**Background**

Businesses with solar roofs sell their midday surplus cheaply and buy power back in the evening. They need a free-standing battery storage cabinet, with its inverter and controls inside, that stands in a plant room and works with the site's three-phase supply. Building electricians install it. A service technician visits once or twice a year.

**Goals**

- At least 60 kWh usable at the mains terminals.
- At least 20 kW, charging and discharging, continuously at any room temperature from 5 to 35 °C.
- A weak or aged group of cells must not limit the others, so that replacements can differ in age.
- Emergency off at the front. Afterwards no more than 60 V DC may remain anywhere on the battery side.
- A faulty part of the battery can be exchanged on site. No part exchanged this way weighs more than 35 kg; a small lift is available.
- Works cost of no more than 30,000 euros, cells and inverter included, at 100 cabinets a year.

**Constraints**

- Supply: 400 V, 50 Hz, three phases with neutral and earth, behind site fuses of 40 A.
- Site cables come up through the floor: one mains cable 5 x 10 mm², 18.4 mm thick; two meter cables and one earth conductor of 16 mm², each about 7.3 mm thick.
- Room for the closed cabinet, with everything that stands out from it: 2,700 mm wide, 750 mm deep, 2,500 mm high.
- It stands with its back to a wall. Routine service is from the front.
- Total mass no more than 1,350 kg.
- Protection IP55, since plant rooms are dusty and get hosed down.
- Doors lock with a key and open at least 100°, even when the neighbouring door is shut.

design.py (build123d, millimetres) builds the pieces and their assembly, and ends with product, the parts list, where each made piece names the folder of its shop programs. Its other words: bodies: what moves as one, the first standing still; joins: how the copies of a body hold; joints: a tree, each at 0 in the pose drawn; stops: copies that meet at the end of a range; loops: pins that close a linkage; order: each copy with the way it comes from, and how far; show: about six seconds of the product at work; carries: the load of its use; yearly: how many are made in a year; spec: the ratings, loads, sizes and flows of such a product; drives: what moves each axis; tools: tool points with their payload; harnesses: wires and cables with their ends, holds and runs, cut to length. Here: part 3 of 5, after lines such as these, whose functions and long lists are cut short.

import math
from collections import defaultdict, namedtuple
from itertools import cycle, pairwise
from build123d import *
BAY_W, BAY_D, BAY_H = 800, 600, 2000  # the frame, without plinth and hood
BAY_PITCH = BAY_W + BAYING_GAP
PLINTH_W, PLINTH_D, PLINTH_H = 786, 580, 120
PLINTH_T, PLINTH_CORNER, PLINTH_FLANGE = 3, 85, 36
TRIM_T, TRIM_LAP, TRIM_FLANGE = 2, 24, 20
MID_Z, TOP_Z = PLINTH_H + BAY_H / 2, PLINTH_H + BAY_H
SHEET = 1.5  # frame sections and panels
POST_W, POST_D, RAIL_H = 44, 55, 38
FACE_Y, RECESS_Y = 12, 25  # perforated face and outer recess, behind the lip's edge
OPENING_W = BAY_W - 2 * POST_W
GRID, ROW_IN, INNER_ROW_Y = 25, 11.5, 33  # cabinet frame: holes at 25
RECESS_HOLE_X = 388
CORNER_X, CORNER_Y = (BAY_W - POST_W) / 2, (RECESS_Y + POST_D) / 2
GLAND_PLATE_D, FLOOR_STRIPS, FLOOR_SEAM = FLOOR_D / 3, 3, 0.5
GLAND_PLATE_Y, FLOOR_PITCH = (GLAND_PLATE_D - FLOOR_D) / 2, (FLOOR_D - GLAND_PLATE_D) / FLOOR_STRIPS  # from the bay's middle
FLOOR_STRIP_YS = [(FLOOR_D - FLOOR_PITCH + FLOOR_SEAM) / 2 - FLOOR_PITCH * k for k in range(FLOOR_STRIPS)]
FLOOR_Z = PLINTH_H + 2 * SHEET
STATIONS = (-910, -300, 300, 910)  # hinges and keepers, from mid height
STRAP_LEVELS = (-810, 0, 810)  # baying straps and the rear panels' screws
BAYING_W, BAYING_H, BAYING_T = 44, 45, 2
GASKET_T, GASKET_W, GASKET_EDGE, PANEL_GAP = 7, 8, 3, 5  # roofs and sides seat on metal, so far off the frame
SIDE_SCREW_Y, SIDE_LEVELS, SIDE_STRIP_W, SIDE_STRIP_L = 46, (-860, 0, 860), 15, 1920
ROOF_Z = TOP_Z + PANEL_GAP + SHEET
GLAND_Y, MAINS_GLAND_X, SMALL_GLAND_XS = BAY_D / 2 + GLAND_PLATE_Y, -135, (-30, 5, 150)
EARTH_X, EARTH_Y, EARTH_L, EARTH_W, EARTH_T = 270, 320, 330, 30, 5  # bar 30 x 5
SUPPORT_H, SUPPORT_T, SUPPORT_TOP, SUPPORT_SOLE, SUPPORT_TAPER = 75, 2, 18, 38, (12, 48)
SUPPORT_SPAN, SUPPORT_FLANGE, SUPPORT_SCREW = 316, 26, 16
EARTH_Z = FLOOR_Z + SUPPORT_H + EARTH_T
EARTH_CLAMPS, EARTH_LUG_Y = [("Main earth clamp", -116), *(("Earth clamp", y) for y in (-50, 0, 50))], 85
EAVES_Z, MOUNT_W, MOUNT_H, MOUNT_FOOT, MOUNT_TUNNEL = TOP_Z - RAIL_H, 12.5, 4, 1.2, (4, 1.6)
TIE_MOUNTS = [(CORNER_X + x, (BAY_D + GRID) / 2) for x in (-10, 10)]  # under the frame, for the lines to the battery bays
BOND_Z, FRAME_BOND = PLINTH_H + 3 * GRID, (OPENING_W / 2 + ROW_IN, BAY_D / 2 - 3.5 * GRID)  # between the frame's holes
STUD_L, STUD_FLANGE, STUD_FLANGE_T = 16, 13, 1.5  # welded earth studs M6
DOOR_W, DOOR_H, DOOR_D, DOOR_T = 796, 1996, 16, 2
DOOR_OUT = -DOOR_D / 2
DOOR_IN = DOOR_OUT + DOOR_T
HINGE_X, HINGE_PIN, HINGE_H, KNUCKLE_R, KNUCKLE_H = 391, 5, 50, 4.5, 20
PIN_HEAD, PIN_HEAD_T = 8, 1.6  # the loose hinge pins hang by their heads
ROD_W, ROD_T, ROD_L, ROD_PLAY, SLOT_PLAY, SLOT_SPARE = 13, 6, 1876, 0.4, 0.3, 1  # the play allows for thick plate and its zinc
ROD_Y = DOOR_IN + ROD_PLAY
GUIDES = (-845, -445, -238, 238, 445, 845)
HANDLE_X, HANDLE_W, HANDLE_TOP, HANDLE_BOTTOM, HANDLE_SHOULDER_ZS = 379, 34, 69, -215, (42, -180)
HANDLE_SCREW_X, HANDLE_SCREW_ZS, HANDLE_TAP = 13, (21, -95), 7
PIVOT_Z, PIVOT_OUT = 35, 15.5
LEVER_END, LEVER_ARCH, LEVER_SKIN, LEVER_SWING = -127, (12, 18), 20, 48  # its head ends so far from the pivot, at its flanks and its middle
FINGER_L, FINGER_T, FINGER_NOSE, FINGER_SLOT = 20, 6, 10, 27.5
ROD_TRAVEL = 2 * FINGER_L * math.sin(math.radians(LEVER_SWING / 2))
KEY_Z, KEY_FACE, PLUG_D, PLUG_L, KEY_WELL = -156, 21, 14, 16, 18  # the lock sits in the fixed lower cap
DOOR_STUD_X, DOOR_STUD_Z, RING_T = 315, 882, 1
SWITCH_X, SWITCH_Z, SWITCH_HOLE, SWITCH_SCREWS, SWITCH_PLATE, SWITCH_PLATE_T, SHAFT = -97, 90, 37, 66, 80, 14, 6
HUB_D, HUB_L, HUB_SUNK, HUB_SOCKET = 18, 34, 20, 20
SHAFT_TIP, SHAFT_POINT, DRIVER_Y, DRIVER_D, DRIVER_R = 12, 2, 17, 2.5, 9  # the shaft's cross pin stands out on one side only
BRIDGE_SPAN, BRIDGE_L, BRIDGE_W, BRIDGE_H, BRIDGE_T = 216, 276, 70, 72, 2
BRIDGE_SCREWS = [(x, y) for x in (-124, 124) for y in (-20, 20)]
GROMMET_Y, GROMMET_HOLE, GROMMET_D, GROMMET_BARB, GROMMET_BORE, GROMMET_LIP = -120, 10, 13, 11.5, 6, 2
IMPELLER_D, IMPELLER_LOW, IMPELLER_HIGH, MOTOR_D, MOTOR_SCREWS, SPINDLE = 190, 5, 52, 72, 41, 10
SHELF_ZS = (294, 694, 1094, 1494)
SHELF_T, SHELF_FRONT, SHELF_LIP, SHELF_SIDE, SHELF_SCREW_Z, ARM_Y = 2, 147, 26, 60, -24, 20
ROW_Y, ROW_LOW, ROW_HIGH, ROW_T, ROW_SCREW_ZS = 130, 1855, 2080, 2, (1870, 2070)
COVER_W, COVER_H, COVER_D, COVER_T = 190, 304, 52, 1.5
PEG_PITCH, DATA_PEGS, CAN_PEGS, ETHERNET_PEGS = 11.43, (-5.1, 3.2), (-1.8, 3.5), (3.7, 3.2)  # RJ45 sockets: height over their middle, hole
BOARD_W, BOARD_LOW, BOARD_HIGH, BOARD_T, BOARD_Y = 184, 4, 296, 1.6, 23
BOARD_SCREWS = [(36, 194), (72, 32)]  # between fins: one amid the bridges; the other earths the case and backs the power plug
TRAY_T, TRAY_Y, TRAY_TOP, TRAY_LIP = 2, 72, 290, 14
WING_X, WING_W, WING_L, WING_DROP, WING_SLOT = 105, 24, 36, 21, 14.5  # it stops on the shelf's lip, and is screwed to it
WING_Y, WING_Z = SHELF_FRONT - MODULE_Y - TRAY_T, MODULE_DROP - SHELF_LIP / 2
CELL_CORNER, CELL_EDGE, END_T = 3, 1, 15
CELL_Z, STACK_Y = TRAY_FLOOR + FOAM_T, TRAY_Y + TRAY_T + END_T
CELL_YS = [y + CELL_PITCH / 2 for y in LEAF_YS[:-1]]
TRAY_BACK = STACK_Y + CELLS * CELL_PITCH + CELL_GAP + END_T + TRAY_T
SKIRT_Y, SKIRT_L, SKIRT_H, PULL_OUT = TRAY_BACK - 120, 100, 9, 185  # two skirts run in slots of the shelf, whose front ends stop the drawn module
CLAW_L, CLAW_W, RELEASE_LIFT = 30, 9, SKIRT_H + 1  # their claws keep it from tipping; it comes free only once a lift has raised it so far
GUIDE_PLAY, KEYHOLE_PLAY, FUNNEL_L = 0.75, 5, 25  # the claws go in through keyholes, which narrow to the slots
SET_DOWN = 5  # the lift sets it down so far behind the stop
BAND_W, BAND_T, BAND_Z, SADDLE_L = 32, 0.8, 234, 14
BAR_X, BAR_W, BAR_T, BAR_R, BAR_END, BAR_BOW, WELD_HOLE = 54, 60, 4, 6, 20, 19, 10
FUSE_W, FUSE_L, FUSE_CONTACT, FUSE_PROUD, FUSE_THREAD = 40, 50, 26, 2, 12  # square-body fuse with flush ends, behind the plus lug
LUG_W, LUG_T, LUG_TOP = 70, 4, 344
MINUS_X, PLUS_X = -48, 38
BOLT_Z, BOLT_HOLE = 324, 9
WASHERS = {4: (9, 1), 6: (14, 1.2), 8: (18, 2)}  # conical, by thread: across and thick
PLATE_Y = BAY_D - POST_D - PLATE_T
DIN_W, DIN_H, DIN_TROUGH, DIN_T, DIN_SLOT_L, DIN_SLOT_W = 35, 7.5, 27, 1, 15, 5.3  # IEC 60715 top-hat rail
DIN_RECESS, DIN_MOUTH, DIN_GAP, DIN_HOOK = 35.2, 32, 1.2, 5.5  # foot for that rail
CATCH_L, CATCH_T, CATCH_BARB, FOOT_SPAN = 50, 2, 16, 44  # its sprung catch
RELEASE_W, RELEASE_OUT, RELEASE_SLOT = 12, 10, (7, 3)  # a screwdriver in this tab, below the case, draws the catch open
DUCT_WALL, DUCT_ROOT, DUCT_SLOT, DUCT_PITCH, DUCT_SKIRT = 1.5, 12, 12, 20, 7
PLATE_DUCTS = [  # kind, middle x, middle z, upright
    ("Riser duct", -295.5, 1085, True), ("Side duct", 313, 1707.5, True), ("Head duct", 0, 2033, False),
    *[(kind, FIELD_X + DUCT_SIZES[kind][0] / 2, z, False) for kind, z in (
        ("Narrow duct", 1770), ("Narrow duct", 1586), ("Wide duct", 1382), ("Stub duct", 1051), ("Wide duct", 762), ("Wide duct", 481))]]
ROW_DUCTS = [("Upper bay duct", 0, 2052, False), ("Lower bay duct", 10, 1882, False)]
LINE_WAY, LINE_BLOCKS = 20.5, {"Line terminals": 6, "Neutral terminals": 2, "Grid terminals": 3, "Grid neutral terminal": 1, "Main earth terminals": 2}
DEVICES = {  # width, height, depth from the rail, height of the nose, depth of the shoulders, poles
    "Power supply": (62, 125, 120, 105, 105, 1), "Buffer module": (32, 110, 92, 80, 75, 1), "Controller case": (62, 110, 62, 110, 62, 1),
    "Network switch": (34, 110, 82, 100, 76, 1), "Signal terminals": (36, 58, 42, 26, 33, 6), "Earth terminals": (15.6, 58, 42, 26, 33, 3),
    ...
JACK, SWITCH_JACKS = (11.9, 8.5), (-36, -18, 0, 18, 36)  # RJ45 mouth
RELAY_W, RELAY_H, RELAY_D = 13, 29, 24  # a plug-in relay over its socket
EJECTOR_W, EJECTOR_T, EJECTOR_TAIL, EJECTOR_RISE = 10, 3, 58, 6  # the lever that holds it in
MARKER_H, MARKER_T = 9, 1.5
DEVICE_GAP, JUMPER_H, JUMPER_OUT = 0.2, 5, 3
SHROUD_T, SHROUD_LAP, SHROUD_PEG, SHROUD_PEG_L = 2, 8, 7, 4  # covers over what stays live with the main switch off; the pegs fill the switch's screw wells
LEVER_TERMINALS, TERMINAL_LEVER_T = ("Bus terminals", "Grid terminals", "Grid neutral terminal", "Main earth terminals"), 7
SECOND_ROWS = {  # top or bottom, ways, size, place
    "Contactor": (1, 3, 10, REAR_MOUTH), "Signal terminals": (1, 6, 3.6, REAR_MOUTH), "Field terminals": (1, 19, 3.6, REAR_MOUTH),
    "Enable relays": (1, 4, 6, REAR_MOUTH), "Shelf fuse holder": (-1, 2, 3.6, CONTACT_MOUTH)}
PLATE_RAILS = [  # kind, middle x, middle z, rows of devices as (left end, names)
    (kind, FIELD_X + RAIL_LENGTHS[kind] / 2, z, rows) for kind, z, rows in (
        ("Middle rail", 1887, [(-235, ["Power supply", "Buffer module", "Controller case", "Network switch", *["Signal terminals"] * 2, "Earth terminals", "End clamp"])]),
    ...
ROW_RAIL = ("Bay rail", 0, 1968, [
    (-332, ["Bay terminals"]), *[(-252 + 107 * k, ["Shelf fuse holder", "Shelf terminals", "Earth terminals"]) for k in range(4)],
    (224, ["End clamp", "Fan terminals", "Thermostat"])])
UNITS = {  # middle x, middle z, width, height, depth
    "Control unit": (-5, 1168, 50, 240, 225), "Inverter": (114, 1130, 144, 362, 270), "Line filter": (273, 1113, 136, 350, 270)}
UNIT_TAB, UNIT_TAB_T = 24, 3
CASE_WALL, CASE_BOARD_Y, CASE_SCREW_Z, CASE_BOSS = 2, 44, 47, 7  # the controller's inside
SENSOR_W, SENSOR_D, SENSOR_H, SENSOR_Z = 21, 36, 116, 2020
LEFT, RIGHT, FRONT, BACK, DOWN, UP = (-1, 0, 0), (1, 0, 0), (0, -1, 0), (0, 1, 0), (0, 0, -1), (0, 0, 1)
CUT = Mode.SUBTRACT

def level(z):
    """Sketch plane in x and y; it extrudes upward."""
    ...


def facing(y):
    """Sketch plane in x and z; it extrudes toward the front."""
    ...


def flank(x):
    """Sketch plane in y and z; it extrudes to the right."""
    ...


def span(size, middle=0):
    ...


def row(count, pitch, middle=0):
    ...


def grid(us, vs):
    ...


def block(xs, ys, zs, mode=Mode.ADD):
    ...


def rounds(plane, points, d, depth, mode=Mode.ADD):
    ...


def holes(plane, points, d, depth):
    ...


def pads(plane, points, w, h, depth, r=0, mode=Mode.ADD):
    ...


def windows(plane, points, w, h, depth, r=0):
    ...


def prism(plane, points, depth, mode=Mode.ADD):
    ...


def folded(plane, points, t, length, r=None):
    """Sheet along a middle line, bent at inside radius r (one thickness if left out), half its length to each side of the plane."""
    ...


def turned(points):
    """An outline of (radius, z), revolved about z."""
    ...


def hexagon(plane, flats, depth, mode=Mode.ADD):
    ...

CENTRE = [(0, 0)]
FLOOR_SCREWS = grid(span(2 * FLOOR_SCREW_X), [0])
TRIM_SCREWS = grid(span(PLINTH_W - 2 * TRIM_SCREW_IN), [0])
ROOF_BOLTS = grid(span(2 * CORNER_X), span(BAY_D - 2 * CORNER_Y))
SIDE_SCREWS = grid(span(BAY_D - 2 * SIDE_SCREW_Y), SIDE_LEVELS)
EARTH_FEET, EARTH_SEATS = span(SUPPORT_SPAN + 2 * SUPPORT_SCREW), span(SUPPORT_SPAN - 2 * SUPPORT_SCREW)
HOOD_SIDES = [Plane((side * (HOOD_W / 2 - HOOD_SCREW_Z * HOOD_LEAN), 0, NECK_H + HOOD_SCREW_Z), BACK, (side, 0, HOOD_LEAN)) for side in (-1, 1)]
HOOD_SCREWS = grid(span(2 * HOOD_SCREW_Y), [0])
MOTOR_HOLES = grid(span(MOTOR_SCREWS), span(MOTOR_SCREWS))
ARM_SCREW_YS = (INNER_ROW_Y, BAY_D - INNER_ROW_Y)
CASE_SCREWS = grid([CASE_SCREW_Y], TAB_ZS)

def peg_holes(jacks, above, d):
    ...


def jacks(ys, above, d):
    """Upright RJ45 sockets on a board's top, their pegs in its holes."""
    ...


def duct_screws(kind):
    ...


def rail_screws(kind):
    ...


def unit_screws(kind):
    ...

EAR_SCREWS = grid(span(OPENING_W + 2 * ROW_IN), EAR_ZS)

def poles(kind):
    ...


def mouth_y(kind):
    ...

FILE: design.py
def device_body(kind):
    """Stepped housing with the foot for a 35 mm rail, seams between the poles, wire mouths and screw wells."""
    w, h, d, nose, shoulder, count = DEVICES[kind]
    block(span(w), (DIN_HOOK, -shoulder), span(h))
    block(span(w), (0, -d), span(nose))
    block(span(w), (0, DIN_HOOK), span(DIN_MOUTH), CUT)
    block(span(w), (0, DIN_GAP), span(DIN_RECESS), CUT)
    if count > 1:
        seams = grid(row(count - 1, w / count), [0])
        windows(facing(1 - d), seams, 0.6, h, 1)
    mouth = min(0.6 * w / len(poles(kind)), 10)
    if h - nose >= 20:
        windows(facing(-shoulder), grid(poles(kind), span((h + nose) / 2)), 0.7 * mouth, 0.7 * mouth, -4)
    if h > nose:
        for end in (-1, 1):
            windows(level(end * h / 2), grid(poles(kind), [mouth_y(kind)]), mouth, mouth, -end * 3)
    if kind in SECOND_ROWS:
        end, ways, size, behind = SECOND_ROWS[kind]
        windows(level(end * h / 2), grid(poles(kind)[:ways], [mouth_y(kind) + behind]), size, size, -end * 3)
    return w, h, d


def make_terminals(kind):
    nose, shoulder, ways = DEVICES[kind][3:]
    with BuildPart() as terminals:
        w, h, d = device_body(kind)
        windows(facing(-d), grid(poles(kind), span(nose / 2)), 0.5 * w / ways, JUMPER_H, -JUMPER_H)  # jumper shafts
        if kind in LEVER_TERMINALS:  # the clamps' levers, shut
            pads(facing(4 - shoulder), grid(poles(kind), span((h + nose) / 2)), 0.6 * w / ways, (h - nose) / 2 - 4, TERMINAL_LEVER_T + 4)
    return terminals.part


def make_field_terminals():
    w, _, d = DEVICES["Field terminals"][:3]
    with BuildPart() as terminals:
        add(make_terminals("Field terminals"))
        pads(facing(-d), CENTRE, w, MARKER_H, MARKER_T)  # marker strip
    return terminals.part


RELAY_XS = span(DEVICES["Enable relays"][0] / 2)


def make_enable_relays():
    nose = DEVICES["Enable relays"][3]
    with BuildPart() as relays:
        w, h, d = device_body("Enable relays")
        pads(facing(-d), grid(RELAY_XS, [0]), RELAY_W, RELAY_H, RELAY_D, 1)
        windows(facing(-d), grid(poles("Enable relays"), [(nose + RELAY_H) / 4 + EJECTOR_T / 2]), 4, 4, -4)  # screw wells of the upper tier
        windows(facing(-DIN_HOOK), CENTRE, 2, h, d)  # between the two sockets
    return relays.part


def make_relay_lever():
    """It stands on the socket's nose, y = 0, and reaches over the relay; its tail hangs down."""
    y, z = -RELAY_D - EJECTOR_T / 2, (RELAY_H + EJECTOR_T) / 2
    with BuildPart() as lever:
        block(span(EJECTOR_W), (0, -RELAY_D - EJECTOR_T), span(RELAY_H + 2 * EJECTOR_T))
        block(span(EJECTOR_W), (0, -RELAY_D), span(RELAY_H), CUT)
        folded(flank(0), [(y, 0), (y, -2 * z), (y - EJECTOR_RISE, -EJECTOR_TAIL)], EJECTOR_T, EJECTOR_W)
        windows(facing(-RELAY_D), CENTRE, EJECTOR_W - EJECTOR_T, RELAY_H - 2 * EJECTOR_T, EJECTOR_T)
    return lever.part


def make_jumper():
    """It bridges two line terminals."""
    _, _, d, nose = DEVICES["Line terminals"][:4]
    with BuildPart() as jumper:
        pads(facing(-d), [(0, -nose / 4)], 2 * LINE_WAY - 4, 2 * JUMPER_H, JUMPER_OUT, 1)
        pads(facing(-d), grid(span(LINE_WAY), [-nose / 4]), LINE_WAY / 2, JUMPER_H, -JUMPER_H)
    return jumper.part


def make_grid_cover():
    """It keeps the levers of the incoming terminals shut, and reaches over the neutral terminal beside them."""
    w, h, d, nose = DEVICES["Grid terminals"][:4]
    with BuildPart() as cover:
        block((-w / 2, w / 2 + DEVICE_GAP + LINE_WAY), (-d, -d - SHROUD_T), span(h + 2 * SHROUD_LAP))
        pads(facing(-d), grid(poles("Grid terminals"), [nose / 4]), LINE_WAY / 2, JUMPER_H, -JUMPER_H)  # in the jumper shafts
    return cover.part


def make_switch_cover():
    """Over the main switch's incoming side."""
    w, h, _, nose, shoulder, _ = DEVICES["Main switch"]
    with BuildPart() as cover:
        block(span(w), (-shoulder, -shoulder - SHROUD_T), (nose / 2 + DEVICE_GAP, h / 2 + SHROUD_LAP))
        pads(facing(-shoulder), grid(poles("Main switch"), [(h + nose) / 4]), SHROUD_PEG, SHROUD_PEG, -SHROUD_PEG_L)
    return cover.part


def make_breaker(kind):
    with BuildPart() as breaker:
        w, h, d = device_body(kind)
        windows(facing(-d), grid(poles(kind), [-6]), 11, 22, -3)
        pads(facing(3 - d), grid(poles(kind), [0]), 9, 7, 11)  # toggles, on
    return breaker.part


def make_line_breaker():
    with BuildPart() as breaker:
        w, h, d = device_body("Line breaker")
        rounds(facing(1 - d), [(0, -20)], 40, 7)  # rotary knob, on
        pads(facing(-d), [(0, -20)], 10, 40, 22, 3)
        holes(facing(-d), [(-w / 4, 25)], 12, -2)  # current setting
    return breaker.part


def make_fuse_holder(kind):
    with BuildPart() as holder:
        w, h, d = device_body(kind)
        pads(facing(-d), grid(poles(kind), [0]), w / 2 - 4, 38, 2)  # fuse drawers
        pads(facing(-d), grid(poles(kind), [16]), w / 2 - 4, 6, 7)
    return holder.part


def make_power_supply(kind="Power supply"):
    with BuildPart() as supply:
        w, h, d = device_body(kind)
        for end in (-1, 1):
            windows(level(end * h / 2), grid([0], row(5, 7, -20)), w - 12, 3, -end * 2)  # vents
        holes(facing(-d), [(-w / 4, 15), (w / 4, 25)], 5, -2)  # lamp and trimmer
    return supply.part


def make_network_switch():
    with BuildPart() as switch:
        w, h, d = device_body("Network switch")
        windows(facing(-d), grid([0], SWITCH_JACKS), *JACK, -3)  # RJ45
    return switch.part


def make_service_socket():
    with BuildPart() as socket:
        w, h, d = device_body("Service socket")
        holes(facing(-d), CENTRE, 39, -17)  # CEE 7/3
        holes(facing(17 - d), grid(span(19), [0]), 5, -15)
    return socket.part


def make_contactor():
    with BuildPart() as contactor:
        w, h, d = device_body("Contactor")
        pads(facing(-d), CENTRE, 24, 16, 3)  # position flag
    return contactor.part


HUB_Y = HUB_SUNK - DEVICES["Main switch"][2] - 6.1


def make_main_switch():
    with BuildPart() as switch:
        w, h, d = device_body("Main switch")
        rounds(facing(1 - d), CENTRE, 44, 7)
        holes(facing(-d - 6), CENTRE, HUB_D + 0.1, -HUB_SUNK)
    return switch.part


def make_switch_hub():
    with BuildPart() as hub:
        rounds(facing(HUB_Y), CENTRE, HUB_D, HUB_L)
        windows(facing(HUB_Y - HUB_L), CENTRE, SHAFT + 0.06, SHAFT + 0.06, -HUB_SOCKET)
        holes(level(0), [(0, HUB_Y - HUB_L + 7)], 4, HUB_D)
    return hub.part


def make_switch_shaft():
    door = DIN_H - PLATE_Y + DOOR_OUT
    with BuildPart() as shaft:
        block(span(SHAFT), (HUB_Y - HUB_L + HUB_SOCKET, door + SHAFT_TIP), span(SHAFT))
        chamfer(shaft.edges().group_by(Axis.Y)[0], SHAFT_POINT)
        rounds(level(0), [(0, door + DRIVER_Y)], DRIVER_D, DRIVER_R)
    return shaft.part


def make_thermostat():
    with BuildPart() as thermostat:
        w, h, d = device_body("Thermostat")
        windows(facing(-d), grid([18], row(5, 7)), 22, 2, -2)
        rounds(facing(-d), [(-16, 14)], 26, 6)  # dial
        chamfer(thermostat.edges().group_by(Axis.Y)[0], 1)
    return thermostat.part


CONTROLLER_SCREWS = grid([0], span(2 * CASE_SCREW_Z))
CONTROLLER_BOARD = [size - 2 * CASE_WALL - 1 for size in DEVICES["Controller case"][:2]]
CONTROLLER_PORTS = {  # socket: x, z, and its window's width and height
    "J1": (-17, -45, 19, 12), "J2": (-17, -31, 19, 12), "J3": (19, 4, 15, 12), "J4": (-18, 39, 18, 20),
    "J5": (19, -31, 15, 12), "J6": (19, -45, 15, 12), "J7": (19, 42, 17, 20), "J8": (19, 22, 17, 20)}
CONTROLLER_JACKS = {"J4": "Ethernet socket", "J7": "Chain socket", "J8": "Chain socket"}


def make_controller_case():
    with BuildPart() as case:
        w, h, d = device_body("Controller case")
        lip = -DIN_RECESS / 2
        for end in (-1, 1):
            block(span(w), (0, DIN_HOOK), (end * FOOT_SPAN / 2, end * h), CUT)
        block(span(w), (0, DIN_HOOK), (0, lip), CUT)
        block(span(CATCH_L), (0, DIN_HOOK), (lip - CATCH_T, -h), CUT)  # the lower hook sits on a springy bridge
        block(span(CATCH_L), (0, DIN_GAP), (0, -h), CUT)
        prism(flank(-CATCH_BARB / 2), [(DIN_GAP, lip), (DIN_GAP, lip + 1.2), (DIN_GAP + 1, lip + 1.2), (DIN_HOOK - 1, lip)], CATCH_BARB)
        block(span(RELEASE_W), (DIN_GAP, DIN_HOOK), (lip, -h / 2 - RELEASE_OUT))
        windows(facing(DIN_HOOK), [(0, -(h + RELEASE_OUT) / 2)], *RELEASE_SLOT, DIN_HOOK - DIN_GAP)
        windows(facing(-CASE_WALL), CENTRE, w - 2 * CASE_WALL, h - 2 * CASE_WALL, d, 1)
        pads(facing(0), grid([0], span(2 * CASE_SCREW_Z + 3)), CASE_BOSS, CASE_BOSS + 3, CASE_BOARD_Y)
        holes(facing(-CASE_BOARD_Y), CONTROLLER_SCREWS, 2.3, -14)
    return case.part


def make_controller_board():
    with BuildPart() as board:
        pads(level(0), CENTRE, *CONTROLLER_BOARD, BOARD_T)
        holes(level(0), CONTROLLER_SCREWS, 3.2, BOARD_T)
        peg_holes([CONTROLLER_PORTS["J4"][:2]], *ETHERNET_PEGS)
        peg_holes([CONTROLLER_PORTS[jack][:2] for jack in ("J7", "J8")], *CAN_PEGS)
    return board.part


def make_chain_socket():
    return jacks([CONTROLLER_PORTS[jack][1] for jack in ("J7", "J8")], *CAN_PEGS)


def make_ethernet_socket():
    return jacks([CONTROLLER_PORTS["J4"][1]], *ETHERNET_PEGS)


def make_controller_lid():
    w, h, d = DEVICES["Controller case"][:3]
    with BuildPart() as lid:
        pads(facing(-d), CENTRE, w, h, CASE_WALL)
        rounds(facing(-CASE_BOARD_Y - BOARD_T), CONTROLLER_SCREWS, CASE_BOSS, d - CASE_BOARD_Y - BOARD_T)
        holes(facing(0), CONTROLLER_SCREWS, 3.2, d + CASE_WALL)
        for x, z, wide, high in CONTROLLER_PORTS.values():
            windows(facing(-d), [(x, z)], wide, high, CASE_WALL)
    return lid.part


# ================================================================ inverter group (the plate's face is y = 0)
STRIP = ((-50, -2), (-106, 173))  # the inverter's front flap, in x and z
FLAP_H, UNIT_FLAP_H, FLAP_T = 85, 58, 4
UNIT_JACKS = {"Control unit": [(12, -205), (-12, -205), (12, -180)], "Inverter": [(40, -180)], "Line filter": [(-52, -245)]}
POWER_IN, POWER_PITCH, POWER_DROP = 45, 18, 60  # power terminals behind the front, and under the inverter
FILTER_WAYS, FILTER_PLUGS, FILTER_EARTH, INVERTER_EARTH = row(3, 22, 5), {1: 72, -1: 92}, -55, -64
SIGNAL_PLUGS, SIGNAL_IN, SIGNAL_H, SIGNAL_WAY = row(3, 28, -30), 30, 22, 7
UNIT_SUPPLY = grid(span(SIGNAL_WAY, -12), [-180])


def unit_body(kind):
    """Book-shaped case with a tab above and below; air rises between the fins in its rear half."""
    _, _, w, h, d = UNITS[kind]
    pads(facing(0), CENTRE, w, h, d, 3)
    pads(facing(0), CENTRE, w, h + 2 * UNIT_TAB, UNIT_TAB_T, 3)
    holes(facing(0), unit_screws(kind), 5.5, UNIT_TAB_T)
    windows(level(-h / 2), grid([0], row(15, 8, -75)), w - 20, 6, h)
    windows(level(h / 2), UNIT_JACKS[kind], *JACK, -3)  # RJ45
    return w, h, d


def make_control_unit():
    with BuildPart() as unit:
        w, h, d = unit_body("Control unit")
        windows(facing(-d), grid([-10], row(4, 18, 72)), *JACK, -3)  # RJ45
        windows(facing(-d), [(12, 65), (-8, -10)], 12, 40, -4)  # terminals and card slot
        holes(level(h / 2), UNIT_SUPPLY, 4, -3)
        rounds(facing(-d), [(-10, -45)], 18, 3)  # address switch
        holes(facing(-d), [(14, -20)], 6, -2)  # lamp
    return unit.part


def make_control_unit_flap():
    _, _, w, h, d = UNITS["Control unit"]
    with BuildPart() as flap:
        pads(facing(-d), [(0, (UNIT_FLAP_H - h) / 2)], w, UNIT_FLAP_H, FLAP_T, 3)
    return flap.part


def make_inverter():
    with BuildPart() as unit:
        w, h, d = unit_body("Inverter")
        windows(facing(-d), grid((STRIP[0][1] + 14, w / 2 - 14), [0]), 1, h, -1)  # seams
        pads(level(h / 2), grid(SIGNAL_PLUGS, [SIGNAL_IN - d]), 18, 30, SIGNAL_H)
        holes(level(h / 2 + SIGNAL_H), [(x + u, SIGNAL_IN - d) for x in SIGNAL_PLUGS for u in span(SIGNAL_WAY)], 4, -3)
        windows(facing(-d), grid(row(5, 24), [8 - h / 2]), 9, 6, -3)
        holes(level(-h / 2), [(INVERTER_EARTH, POWER_IN - d)], 10, 3)
    return unit.part


def make_inverter_flap():
    d = UNITS["Inverter"][4]
    with BuildPart() as flap:
        block(STRIP[0], (-d, -d - FLAP_T), STRIP[1])
    return flap.part


def make_inverter_terminals():
    _, _, w, h, d = UNITS["Inverter"]
    with BuildPart() as terminals:
        block(span(w - 32), (20 - d, 70 - d), (-h / 2, -h / 2 - POWER_DROP))
        holes(facing(20 - d), grid(row(6, POWER_PITCH), [-h / 2 - 40]), 9, -5)
        holes(level(-h / 2 - POWER_DROP), grid(row(6, POWER_PITCH), [POWER_IN - d]), 10, 3)
    return terminals.part


def make_line_filter():
    with BuildPart() as unit:
        w, h, d = unit_body("Line filter")
        for end, high in FILTER_PLUGS.items():  # power plugs
            pads(level(end * h / 2), [(FILTER_WAYS[1], POWER_IN - d)], 80, 50, end * high, 5)
            holes(level(end * (h / 2 + high)), grid(FILTER_WAYS, [POWER_IN - d]), 10, -end * 3)
        holes(level(-h / 2), [(FILTER_EARTH, POWER_IN - d)], 10, 3)
        holes(facing(-d), [(16 - w / 2, 35)], 6, -2)  # lamp
    return unit.part


def make_line_filter_flap():
    _, _, w, h, d = UNITS["Line filter"]
    with BuildPart() as flap:
        pads(facing(-d), [(0, (h - FLAP_H) / 2)], w, FLAP_H, FLAP_T, 3)
        windows(facing(-d - FLAP_T), [(5, h / 2 - 32)], 72, 50, -1, 2)
    return flap.part


def make_door_sensor():
    with BuildPart() as sensor:
        pads(flank(0), CENTRE, SENSOR_D, SENSOR_H, -3, 3)
        pads(flank(0), CENTRE, SENSOR_D, SENSOR_H - 32, -SENSOR_W, 3)
        holes(flank(0), grid([0], span(4 * GRID)), 6, -3)
    return sensor.part


# ================================================================ standard parts
def make_pan_screw(d, length, head, high, point=0.0):
    """ISO 7045, or with a point a tapping screw."""
    tip = [(0.1 * d, -length), (d / 2, point - length)] if point else [(0.4 * d, -length), (d / 2, 0.1 * d - length)]
    with BuildPart() as screw:
        turned([(0, -length), *tip, (d / 2, 0), (head / 2, 0), (head / 2, high / 2), (0.32 * head, high), (0, high)])
        for w, h in ((0.45 * head, 0.12 * head), (0.12 * head, 0.45 * head)):
            windows(level(high), CENTRE, w, h, -high / 2)
    return screw.part


def make_washer_screw(d, length, head, high):
    washer, thick = WASHERS[d]
    with BuildPart() as screw:  # DIN 6900-5: its captive conical washer, pressed flat, keeps the joint tight as the conductors creep
        add(Pos(0, 0, thick) * make_pan_screw(d, length, head, high))
        rounds(level(0), CENTRE, washer, thick)
    return screw.part


def make_washer_bolt(length):
    washer, thick = WASHERS[8]
    with BuildPart() as bolt:  # the same with a hexagon head, M8
        turned([(0, thick - length), (3.4, thick - length), (4, thick - length + 0.6), (4, 0), (washer / 2, 0), (washer / 2, thick), (0, thick)])
        hexagon(level(thick), 13, 5.3)
    return bolt.part


def make_plinth_bolt():
    with BuildPart() as bolt:  # ISO 4762 M12 x 20
        turned([(0, -20), (5.4, -20), (6, -19.4), (6, 0), (9, 0), (9, 10.8), (7.9, 12), (0, 12)])
        hexagon(level(12), 10, -6.6, CUT)
    return bolt.part


def make_roof_bolt():
    with BuildPart() as bolt:  # ISO 4017 M12 x 20
        turned([(0, -20), (5.4, -20), (6, -19.4), (6, 0), (0, 0)])
        hexagon(level(0), 18, 7.5)
    return bolt.part


def make_set_screw(length):
    with BuildPart() as screw:  # ISO 4026 M4
        turned([(0, -length), (1.55, -length), (2, 0.5 - length), (2, 0), (0, 0)])
        hexagon(level(0), 2, -0.4 * length, CUT)
    return screw.part


def make_nut(d, flats, high):
    with BuildPart() as nut:
        hexagon(level(0), flats, high)
        holes(level(0), CENTRE, d, high)
    return nut.part


def make_earth_nut():
    with BuildPart() as nut:  # ISO 7040 M6
        add(make_nut(6, 10, 5.2))
        turned([(3, 5.2), (4.7, 5.2), (4, 7), (3, 7)])
    return nut.part


def make_terminal_nut():
    with BuildPart() as nut:  # DIN 6923 M8
        add(make_nut(8, 13, 8))
        turned([(4, 0), (8.95, 0), (8.95, 1.2), (6.4, 2.3), (4, 2.3)])
    return nut.part


def make_hinge_pin():
    with BuildPart() as pin:  # ISO 2341 A
        turned([(0, -HINGE_H), (HINGE_PIN / 2 - 1, -HINGE_H), (HINGE_PIN / 2, 2 - HINGE_H), (HINGE_PIN / 2, 0),
                (PIN_HEAD / 2, 0), (PIN_HEAD / 2, PIN_HEAD_T - 0.6), (PIN_HEAD / 2 - 0.6, PIN_HEAD_T), (0, PIN_HEAD_T)])
    return pin.part


def make_clinch_stud(d, length):
    with BuildPart() as stud:
        turned([(0, 0), (d / 2, 0), (d / 2, length - 0.5), (d / 2 - 0.5, length), (0, length)])
    return stud.part


def make_bonding_stud():
    with BuildPart() as stud:  # a cap keeps its thread and contact flange bare while the frame is coated
        add(make_clinch_stud(6, STUD_L))
        rounds(level(0), CENTRE, STUD_FLANGE, STUD_FLANGE_T)
    return stud.part


def make_gland(thread, length, flats, height, bore, **_):
    with BuildPart() as gland:  # body, seal and dome nut, closed on the cable
        turned([(0, -length), (thread / 2, -length), (thread / 2, 0), (0.47 * flats, 0), (0.47 * flats, 0.75 * height), (bore / 2 + 2, height), (0, height)])
        hexagon(level(0), flats, 0.22 * height)
        hexagon(level(0.3 * height), flats, 0.35 * height)
        holes(level(-length), CENTRE, bore, length + height)
    return gland.part


def make_gland_nut(thread, nut, nut_t, **_):
    return make_nut(thread, nut, nut_t)


# ================================================================ where every copy stands, what holds it, and the order of assembly
PLACES, BODIES = defaultdict(list), defaultdict(list, frame=[])
JOINS, JOINTS, STOPS, LOOPS, DRIVES = [], [], [], [], []
BAYS = {"left": Pos(-BAY_PITCH, 0, 0), "middle": Pos(0, 0, 0), "right": Pos(BAY_PITCH, 0, 0)}
BATTERY_BAYS = ("middle", "right")
HALF_TURNS = [Rot(0, 0, 0), Rot(0, 0, 180), Rot(0, 180, 0), Rot(180, 0, 0)]
BAY_MIDDLE = Pos(0, BAY_D / 2, MID_Z)
DOORWAY = (0, -BAY_D, 0)


def place(piece, where, body="frame", **joins):
    """Adds a copy, with its joins as kind=other copy or copies, and gives its name."""
    PLACES[piece].append(where)
    copy = f"{piece}-{len(PLACES[piece])}"
    if body != "frame":
        BODIES[body].append(copy)
    JOINS.extend([other, copy, kind] for kind, others in joins.items() for other in listed(others))
    return copy


def listed(copies):
    return [copies] if isinstance(copies, str) else list(copies)


def point(where, *xyz):
    return [round(v, 3) for v in (where * Pos(*xyz)).position]


def way(where, direction):
    return [round(v, 6) for v in (where * Pos(*direction)).position - where.position]


def aim(xyz, direction):
    """A place whose z runs that way."""
    return Plane(xyz, z_dir=direction).location


def put(copies, direction=None, travel=0, where=Location(), then=()):
    """A step of the order; then: further moves on the way out."""
    if then:
        return {"put": listed(copies), "path": [[travel * v for v in way(where, direction)], *then]}
    return {"put": listed(copies), **({"from": way(where, direction), "travel": travel} if direction else {})}


def screws(piece, where, points, direction, body="frame", travel=25, then=(), **joins):
    """The step that drives like fasteners from one side."""
    return put([place(piece, where * aim(p, direction), body, **joins) for p in points], direction, travel, where, then)


def group(name, steps, direction, travel, where=Location()):
    return [{"group": name, "steps": steps}, put("@" + name, direction, travel, where)]


def on_face(y, points):
    return [(x, y, z) for x, z in points]


def on_level(z, points):
    return [(x, y, z) for x, y in points]


def lay_frame(name):
    """The steps that weld one bay's frame in its jig. TIG stitches, set in turn from the middle out, close the members; the corners are welded tight."""
    turns = [BAYS[name] * BAY_MIDDLE * turn for turn in HALF_TURNS]
    kinds = [kind for side in ("left", "right") for kind in ("End upright" if name == side else "Upright", "Rear upright")]
    posts, ends = [t * Pos(-BAY_W / 2, -BAY_D / 2, 0) for t in turns], [t * Pos(0, 0, -BAY_H / 2) for t in turns]
    across, along = [(0, 2), (1, 3), (2, 0), (3, 1)], [(0, 3), (1, 2), (2, 1), (3, 0)]  # the posts that each rail meets
    shells = [place(kind, post) for kind, post in zip(kinds, posts)]
    channels = [place("Upright channel", post, weld=shell) for post, shell in zip(posts, shells)]
    pans = [place(kind, end) for kind, end in zip(("Floor pan" if name in BATTERY_BAYS else "Frame pan", "Frame pan"), ends[::2])]
    widths, depths = ([place(kind, end * at, weld=[pans[k // 2], *(channels[n] for n in meets[k])]) for k, end in enumerate(ends)]
                      for kind, at, meets in (("Width rail", Pos(0, -BAY_D / 2, 0), across), ("Depth rail", Pos(-BAY_W / 2, 0, 0), along)))
    corners = [place(kind, end * Pos(x, CORNER_Y - BAY_D / 2, 0), weld=[pans[k // 2], shells[n], channels[n]])
               for k, (kind, end) in enumerate(zip(["Corner piece"] * 2 + ["Roof corner"] * 2, ends)) for x, n in zip(span(2 * CORNER_X), across[k])]
    steps = [put(pans[0]), put(widths[:2], UP, 50), put(depths[:2], UP, 50)]
    for k, (post, shell, inner) in enumerate(zip(posts, shells, channels), 1):
        steps += group(f"{name} post {k}", [put(shell), put(inner, RIGHT, 50, post)], UP, 50)
    return [*steps, *group(f"{name} frame head", [put(pans[1]), put(widths[2:], DOWN, 50), put(depths[2:], DOWN, 50)], UP, 50),
            put(corners[:4], DOWN, 30), put(corners[4:], UP, 30), *lay_earth_studs(name, depths[name not in BATTERY_BAYS], channels[2 * (name == "right")])]


def lay_floor():
    """The control bay's floor strips, from the back, and its gland plate."""
    bay, steps = BAYS["left"], []
    for plate, y in zip(["Rear floor strip", *["Floor strip"] * (FLOOR_STRIPS - 1), "Gland plate"], [*FLOOR_STRIP_YS, GLAND_PLATE_Y]):
        where = bay * Pos(0, BAY_D / 2 + y, FLOOR_Z - SHEET)
        strip = place(plate, where)  # the seams are filled with non-setting sealant
        if plate == "Gland plate":
            steps.append({"group": "gland plate", "steps": [put(strip), *lay_glands(bay)]})
            strip = "@gland plate"
        steps += [put(strip, UP, 100, then=[DOORWAY]), screws("Frame screw", where, on_level(SHEET, FLOOR_SCREWS), UP, travel=100, then=[DOORWAY])]
    return steps


def lay_carcass(name):
    """Frame and plinth of one bay."""
    bay, steps = BAYS[name], lay_frame(name)
    feet = [bay * Pos(0, BAY_D / 2, PLINTH_H / 2) * turn for turn in HALF_TURNS[:2]]
    sides = [place("Plinth side", t * Pos(-PLINTH_W / 2, 0, 0)) for t in feet]
    floor = bay * Pos(0, BAY_D / 2, 0)
    steps += [put(sides, DOWN, 30),
              *[screws("Plinth bolt", floor, [(x, y, PLINTH_H - PLINTH_T)], DOWN, travel=40, then=[(-x / 2, -y / 2, 0), (0, 0, -PLINTH_H)]) for x, y in ROOF_BOLTS]]
    for trim in (t * Pos(0, -PLINTH_D / 2 - TRIM_T, 0) for t in feet):
        steps += [put(place("Plinth trim", trim), FRONT, 40, trim), screws("Trim screw", trim, on_face(0, TRIM_SCREWS), FRONT)]
    return steps


def lay_glands(bay):
    return [screws(piece + part, bay, on_level(z, grid(xs, [GLAND_Y])), side) for piece, xs in (("Mains gland", [MAINS_GLAND_X]), ("Small gland", SMALL_GLAND_XS))
            for part, z, side in (("", FLOOR_Z, UP), (" nut", FLOOR_Z - SHEET, DOWN))]


def earth_points(name):
    """Place and direction of a bay's welded studs: on the lower depth rail that is nearer the earth bar, and on the upright with the hinges."""
    rail, post = -1 if name in BATTERY_BAYS else 1, 1 if name == "right" else -1
    return {"frame": ((rail * FRAME_BOND[0], FRAME_BOND[1], PLINTH_H + RAIL_H), UP), "post": ((post * OPENING_W / 2, INNER_ROW_Y, BOND_Z), (-post, 0, 0))}


def lay_earth_studs(name, *members):
    return [screws("Bonding stud", BAYS[name], [at], out, weld=member) for (at, out), member in zip(earth_points(name).values(), members)]


EARTH_NUTS = {}  # (bay, frame, post or door): the nut, and the place, point and direction of the face under its ring


def lay_bond(name, kind):
    """The lock nut that clamps a ring on a stud's flange."""
    at, out = earth_points(name)[kind]
    flange = Vector(*at) + Vector(*out) * STUD_FLANGE_T
    step = screws("Earth nut", BAYS[name], [flange + Vector(*out) * RING_T], out, then=[(-math.copysign(40, at[0]), 0, 50), DOORWAY])
    EARTH_NUTS[name, kind] = (*step["put"], BAYS[name], flange, out)
    return step


def lay_earth_bar():
    """It is screwed to its supports and takes its clamps on the bench."""
    bar = BAYS["left"] * Pos(EARTH_X, EARTH_Y, EARTH_Z)
    copy, sole = place("Earth bar", bar), FLOOR_Z - EARTH_Z
    steps = [put(copy), put([place("Earth bar support", bar * turn * Pos(0, -SUPPORT_SPAN / 2, sole)) for turn in HALF_TURNS[:2]], DOWN, 20),
             screws("Frame screw", bar, on_level(0, grid([0], EARTH_SEATS)), UP),
             put([place(kind, bar * Pos(-EARTH_W / 2, y, 0), clamp=copy) for kind, y in EARTH_CLAMPS], LEFT, 30)]
    return [{"group": "earth bar", "steps": steps}, put("@earth bar", UP, 80, then=[DOORWAY]),
            screws("Frame screw", bar, on_level(sole + SUPPORT_T, grid([0], EARTH_FEET)), UP, travel=140, then=[DOORWAY]),
            screws("Earth screw", bar, [(0, EARTH_LUG_Y, RING_T)], UP, travel=60, then=[DOORWAY])]

def lay_control_fittings():
    """Earth bar, tie mounts and door sensor."""
    bay = BAYS["left"]
    sensor = bay * Pos(OPENING_W / 2, INNER_ROW_Y, SENSOR_Z)
    return [*lay_earth_bar(), lay_bond("left", "frame"),
            screws("Tie mount", bay, on_level(EAVES_Z, TIE_MOUNTS), DOWN, then=[(-100, 0, 0), DOORWAY], glue="Depth rail-3"),
            put(place("Door sensor", sensor), LEFT, 30, then=[DOORWAY]), screws("Frame screw", sensor, [(-3, 0, z) for z in span(4 * GRID)], LEFT, then=[DOORWAY])]


DEVICE_PLACES = {}  # copy: (kind, place)


def lay_device(kind, where, rail):
    """The steps that put one device on its rail."""
    case = place(kind, where, **{"snap" if kind == "Controller case" else "clamp": rail})
    DEVICE_PLACES[case] = (kind, where)
    if kind == "Main switch":
        JOINTS.append({"name": "main switch", "type": "hinge", "on": "frame", "moves": "switch shaft", "at": point(where, 0, -DEVICES[kind][2], 0), "axis": FRONT,
                       "range": [0, 90], "holds_by": [case, "Switch hub-1"]})
        return [put([case, place("Switch hub", where, "switch shaft")], LEFT, BAY_W)]
    if kind == "Enable relays":
        return [put([case, *(place("Relay lever", where * Pos(x, -DEVICES[kind][2], 0)) for x in RELAY_XS)], LEFT, BAY_W)]
    if kind == "Controller case":
        underside = where * facing(-CASE_BOARD_Y).location
        board = place("Controller board", underside)
        sockets = [place(CONTROLLER_JACKS[jack], underside * Pos(CONTROLLER_PORTS[jack][0], 0, 0), solder=board) for jack in ("J4", "J7")]
        steps = [put(case), *group("controller board", [put(board), put(sockets, FRONT, 10)], FRONT, 30), put(place("Controller lid", where), FRONT, 30),
                 screws("Lid screw", where, on_face(-DEVICES[kind][2] - CASE_WALL, CONTROLLER_SCREWS), FRONT, travel=35)]
        swing = {"at": point(where, 0, 0, DIN_W / 2), "axis": LEFT, "angle": 7}  # hooked on above, snapped in below
        return [{"group": "controller", "steps": steps}, {**put("@controller", UP, 2, then=[(0, -150, 0)]), "turn": swing}]
    return [put(case, LEFT, BAY_W)]


def lay_rail(face, screw, kind, x, z, rows):
    """A rail, the step for its screws, and the steps for its devices."""
    where = face * Pos(x, 0, z)
    rail, steps = place(kind, where), []
    for left, kinds in rows:
        for device in kinds:
            steps = lay_device(device, face * Pos(left + DEVICES[device][0] / 2, -DIN_H, z), rail) + steps
            left += DEVICES[device][0] + DEVICE_GAP
    return rail, screws(screw, where, on_face(-DIN_T, grid(rail_screws(kind), [0])), FRONT), steps


DUCT_PLACES = {}  # copy: (kind, place)
COVERS = defaultdict(list)  # the steps that shut the ducts after wiring


def lay_ducts(face, screw, ducts, room, body="frame"):
    """The steps that fix ducts to a face."""
    steps = []
    for kind, x, z, upright in ducts:
        where = face * Pos(x, 0, z) * Rot(0, 90 * upright, 0)
        duct = place(kind, where, body)
        DUCT_PLACES[duct] = (kind, where)
        steps += [put(duct, FRONT, 100, face), screws(screw, where, on_face(-DUCT_WALL, grid(duct_screws(kind), [0])), FRONT, body, 100)]
        past_units = [(-10, 0, 30 * (z < 1500)), DOORWAY] if room == "plate" else ()
        COVERS[room].append(put(place(kind + " cover", where, body), FRONT, 40 if past_units else 100, face, past_units))
    return steps


def lay_control_plate():
    face = BAYS["left"] * Pos(0, PLATE_Y, 0)
    steps = [put(place("Mounting plate", face * Pos(0, 0, MID_Z)))]
    for line in PLATE_RAILS:
        rail, fixing, devices = lay_rail(face, "Panel screw", *line)
        steps += [put(rail, FRONT, 20), fixing, *devices]
    steps += lay_ducts(face, "Panel screw", PLATE_DUCTS, "plate")
    bridged = [(f"{kind}-1", x) for kind in ("Line terminals", "Neutral terminals") for x in row(LINE_BLOCKS[kind] // 2, 2 * LINE_WAY)]
    steps.append(put([place("Jumper", DEVICE_PLACES[copy][1] * Pos(x, 0, 0), clamp=copy) for copy, x in bridged], FRONT, 100))
    COVERS["plate"] += [put(place(cover, DEVICE_PLACES[copy][1], clamp=copy), FRONT, 40, then=[DOORWAY])
                        for cover, copy in (("Grid cover", "Grid terminals-1"), ("Switch cover", "Main switch-1"))]
    for kind, parts in (("Control unit", ["flap"]), ("Inverter", ["flap", "terminals"]), ("Line filter", ["flap"])):
        where = face * Pos(UNITS[kind][0], 0, UNITS[kind][1])
        steps += [put([place(piece, where) for piece in (kind, *(f"{kind} {part}" for part in parts))], FRONT, 300),
                  screws("Panel screw", where, on_face(-UNIT_TAB_T, unit_screws(kind)), FRONT)]
    switch = DEVICE_PLACES["Main switch-1"][1]
    return [{"group": "control plate", "steps": steps}, put("@control plate", FRONT, 40, then=[(-BAY_W, 0, 0)]),
            *[screws("Frame screw", face * Pos(0, 0, MID_Z), on_face(0, ears), FRONT, then=[(side, 0, 0)]) for ears, side in ((EAR_SCREWS[:3], -60), (EAR_SCREWS[3:], 60))],
            put(place("Switch shaft", switch, "switch shaft"), FRONT, BAY_D),
            screws("Shaft screw", switch, [(0, HUB_Y - HUB_L + 7, HUB_D / 2)], UP, "switch shaft", then=[DOORWAY])]


def lay_rack(name):
    bay, steps = BAYS[name], [lay_bond(name, "frame")]
    for z in SHELF_ZS:
        steps.append(put(place("Shelf", bay * Pos(0, 0, z)), FRONT, BAY_D))
        steps += [screws("Frame screw", bay, [(side * (OPENING_W / 2 - SHELF_T), y, z + SHELF_SCREW_Z) for y in ARM_SCREW_YS], (-side, 0, 0),
                         then=[(0, 0, -SHELF_SIDE), DOORWAY]) for side in (-1, 1)]
    face = bay * Pos(0, ROW_Y, 0)
    plate = place("Distribution plate", face * Pos(0, 0, ROW_LOW))
    rail, fixing, devices = lay_rail(face, "Sheet screw", *ROW_RAIL)
    steps += group(f"{name} distribution", [put(plate), *group(f"{name} fuse rail", [put(rail), *devices], FRONT, 120), fixing, *lay_ducts(face, "Sheet screw", ROW_DUCTS, "racks")], FRONT, 150)
    return steps + [screws("Frame screw", bay, [(side * (OPENING_W / 2 - ROW_T), INNER_ROW_Y, z) for z in ROW_SCREW_ZS], (-side, 0, 0)) for side in (-1, 1)]


def lay_converter(where, number):
    """The steps that build a converter on its heat sink, and its plus lug."""
    sink, board = place("Heat sink", where), place("Converter board", where * facing(BOARD_Y + BOARD_T).location)
    socket = place("Power socket", where, solder=board)  # only its header is soldered; its plug comes off with the lead
    lugs = [place("Converter lug", where * Pos(x, 0, 0), solder=board) for x in (MINUS_X, PLUS_X)]
    return [put(sink), put(place("Thermal pad", where, glue=[sink, board]), FRONT, 20), *group(f"board {number}", [put(board), put([*lugs, socket], FRONT, 10)], FRONT, 30),
            screws("Board screw", where, on_face(BOARD_Y, BOARD_SCREWS), FRONT)], lugs[1]


def lay_module(where):
    tray, separator = place("Module tray", where), place("Cell separator", where)
    number = tray.rpartition("-")[2]
    plates = [place("End plate", where * Pos(0, y, 0), glue=separator) for y in (STACK_Y - END_T / 2, TRAY_BACK - TRAY_T - END_T / 2)]
    cells = [place("Cell", where * Pos(0, y, CELL_Z)) for y in CELL_YS]
    strap = place("Cell strap", where * Pos(0, 0, BAND_Z), tie=tray)
    bars = [place(bar, where, weld=cells) for bar in ("Minus bar", "Plus bar")]  # laser welds
    stack = [put(separator), put(cells, UP, 240), put(plates[0], FRONT, 20), put(plates[1], BACK, 20)]  # a jig squeezes it, and lowers it into the tray
    converter, plus_lug = lay_converter(where, number)
    minus, plus = (where * Pos(x, BOARD_Y, BOLT_Z) for x in (MINUS_X, PLUS_X))
    steps = [put(tray), *group(f"stack {number}", stack, UP, 240), {"put": [strap], "in_place": "wound"}, put(bars, UP, 30),
             *group(f"converter {number}", converter, FRONT, 60), put(place("Module cover", where), FRONT, 60),
             *[screws("Case screw", where, [(side * COVER_W / 2, y, z) for y, z in CASE_SCREWS], (side, 0, 0)) for side in (-1, 1)],
             screws("Terminal screw", minus, [(0, -LUG_T, 0)], FRONT), screws("Terminal nut", minus, [(0, BAR_T, 0)], BACK),
             put(place("Cell fuse", plus), UP, 50),  # the converter is dead until the fuse goes in
             screws("Fuse screw", plus, [(0, -LUG_T, 0)], FRONT), screws("Fuse screw", plus, [(0, FUSE_L + BAR_T, 0)], BACK, then=[(0, 0, 50)]),
             put(place("Pole guard", where, clamp=plus_lug), RIGHT, 20)]
    over_stop = [(0, 0, (SKIRT_H + RELEASE_LIFT) / 2), (0, CLAW_L + KEYHOLE_PLAY - SKIRT_L - SET_DOWN, 0), (0, 0, 2 * (SHELF_T + TRAY_T)), (0, -BAY_D / 2, 0)]
    return [{"group": f"module {number}", "steps": steps}, put(f"@module {number}", FRONT, PULL_OUT - SET_DOWN, then=over_stop),
            screws("Frame screw", where, [(WING_X, WING_Y, WING_Z)], FRONT)]


def lay_roof(name):
    top = BAYS[name] * Pos(0, BAY_D / 2, ROOF_Z)
    roof = place("Fan roof" if name in BATTERY_BAYS else "Roof", top)
    gasket = place("Roof gasket", top, glue=roof)
    steps = [*group(f"{name} roof", [put(roof), put(gasket, DOWN, 30)], UP, 30), screws("Roof bolt", top, on_level(0, ROOF_BOLTS), UP)]  # with thread sealant
    if name not in BATTERY_BAYS:
        return steps
    neck, fan = place("Fan neck", top), f"{name} roof fan"
    unit = [place("Roof fan motor", top), place("Roof fan impeller", top, fan)]
    JOINTS.append({"name": fan, "type": "hinge", "on": "frame", "moves": fan, "at": point(top, 0, 0, IMPELLER_HIGH - 10), "axis": UP})
    DRIVES.append({"joint": fan, "by": unit, "rated": 0.11, "peak": 0.2, "speed": 15000, "brake": False})
    return steps + [put(place("Grommet", top * Pos(0, GROMMET_Y, 0), snap=roof), UP, 20),
                    *group(f"{name} fan neck", [put(neck), put(place("Fan deck", top, weld=neck), UP, 30)], UP, 30),  # TIG stitches; the neck is bedded on sealant
                    *group(fan, [put(place("Fan bridge", top)), put(unit, DOWN, 80), screws("Case screw", top, on_level(BRIDGE_H + BRIDGE_T, MOTOR_HOLES), UP)], UP, 90),
                    screws("Frame screw", top, on_level(SHEET + BRIDGE_T, BRIDGE_SCREWS), UP, travel=90),
                    put(place("Roof mat", top), UP, 40), put(place("Hood", top), UP, 80),
                    *[screws("Frame screw", top * side.location, on_level(0, HOOD_SCREWS), UP) for side in HOOD_SIDES]]


def lay_panels():
    """Rear panels and baying straps."""
    steps, front, rear = [], Pos(0, 0, MID_Z), Pos(0, BAY_D, MID_Z) * Rot(0, 0, 180)
    for name, bay in BAYS.items():
        panel = place("Rear panel", bay * rear)
        steps += group(f"{name} rear", [put(panel), put(place("Rear seal", bay * rear, glue=panel), FRONT, 40)], BACK, 40)
    joints, outer = grid(span(BAY_PITCH), STRAP_LEVELS), BAY_PITCH + RECESS_HOLE_X
    for face, y in ((front, RECESS_Y), (rear, RECESS_Y - SHEET)):
        steps += [put([place("Baying strap", face * Pos(x, y, z)) for x, z in joints], FRONT, 40, face),
                  screws("Frame screw", face, [(x + u, y - BAYING_T, z) for x, z in joints for u in span(BAY_PITCH - 2 * RECESS_HOLE_X)], FRONT, travel=50)]
    steps.append(screws("Frame screw", rear, on_face(RECESS_Y - SHEET, grid(span(2 * outer), STRAP_LEVELS)), FRONT, travel=50))
    return steps


def lay_sides():
    steps = []
    for name, turn in zip(("left", "right"), HALF_TURNS):
        where = BAY_MIDDLE * turn * Pos(-BAY_PITCH - BAY_W / 2 - PANEL_GAP - SHEET, 0, 0)
        panel = place("Side panel", where)
        strips = [place("Side strip", where * Pos(SHEET, y, 0), weld=panel) for y in span(BAY_D - 2 * SIDE_SCREW_Y)]  # TIG stitches
        gasket = place("Side gasket", where * Pos(SHEET, 0, 0), glue=panel)
        steps += [*group(f"{name} side", [put(panel), put(strips, RIGHT, 20, where), put(gasket, RIGHT, 20, where)], LEFT, 30, where),
                  screws("Frame screw", where, [(0, y, z) for y, z in SIDE_SCREWS], LEFT)]
    return steps


def door_place(name, hand, angle):
    return BAYS[name] * Pos(-hand * HINGE_X, 0, MID_Z) * Rot(0, 0, -hand * angle) * Pos(hand * HINGE_X, 0, 0)


def lay_lock(name, hand, door, skin):
    """Rod, guides and handle of one door; the guide studs are in already."""
    body, rod_body, lever_body, key_body = (f"{name} {part}" for part in ("door", "rod", "handle", "key"))
    x, grip = hand * RECESS_HOLE_X, door * Pos(hand * HANDLE_X, DOOR_OUT, PIVOT_Z)
    rod = place("Lock rod", door * Pos(x, ROD_Y, 0), rod_body)
    pins = screws("Lock pin", door, [(x, ROD_Y + ROD_T, z + ROD_TRAVEL / 2) for z in STATIONS], BACK, rod_body, weld=rod)  # plug welds
    nuts = screws("Guide nut", door, on_face(DOOR_IN, grid([x], GUIDES)), BACK, body)  # with threadlocker, like the handle's screws
    base = place("Handle base", grip, body)
    lever = place("Handle lever" if hand > 0 else "Right handle lever", grip, lever_body)
    key = place("Lock plug", grip * Pos(0, 0, KEY_Z), key_body)
    nose = point(door, x, DOOR_OUT - PIVOT_OUT + FINGER_L * math.cos(math.radians(LEVER_SWING / 2)), PIVOT_Z + ROD_TRAVEL / 2)
    JOINTS.extend([
        {"name": lever_body, "type": "hinge", "on": body, "moves": lever_body, "at": point(grip, 0, -PIVOT_OUT, 0), "axis": way(door, LEFT),
         "range": [0, LEVER_SWING], "holds_by": [lever, base]},
        {"name": key_body, "type": "hinge", "on": body, "moves": key_body, "at": point(grip, 0, -PIVOT_OUT, KEY_Z), "axis": way(door, BACK), "range": [0, 90], "holds_by": [key, base]},
        {"name": rod_body, "type": "slide", "on": body, "moves": rod_body, "at": point(door, x, ROD_Y + ROD_T / 2, 0), "axis": DOWN}])
    LOOPS.append({"between": [rod_body, lever_body], "type": "slot", "at": nose, "axis": way(door, LEFT), "along": way(door, BACK)})
    STOPS.extend([{"joint": lever_body, "at": 0, "between": [lever, base]}, {"joint": lever_body, "at": LEVER_SWING, "between": [lever, skin]}])
    return [*group(rod_body, [put(rod), pins], BACK, 30, door), nuts, put([base, lever, key], FRONT, 30, door),
            screws("Handle screw", grip, on_face(DOOR_T, grid([-hand * HANDLE_SCREW_X], HANDLE_SCREW_ZS)), BACK, body)]
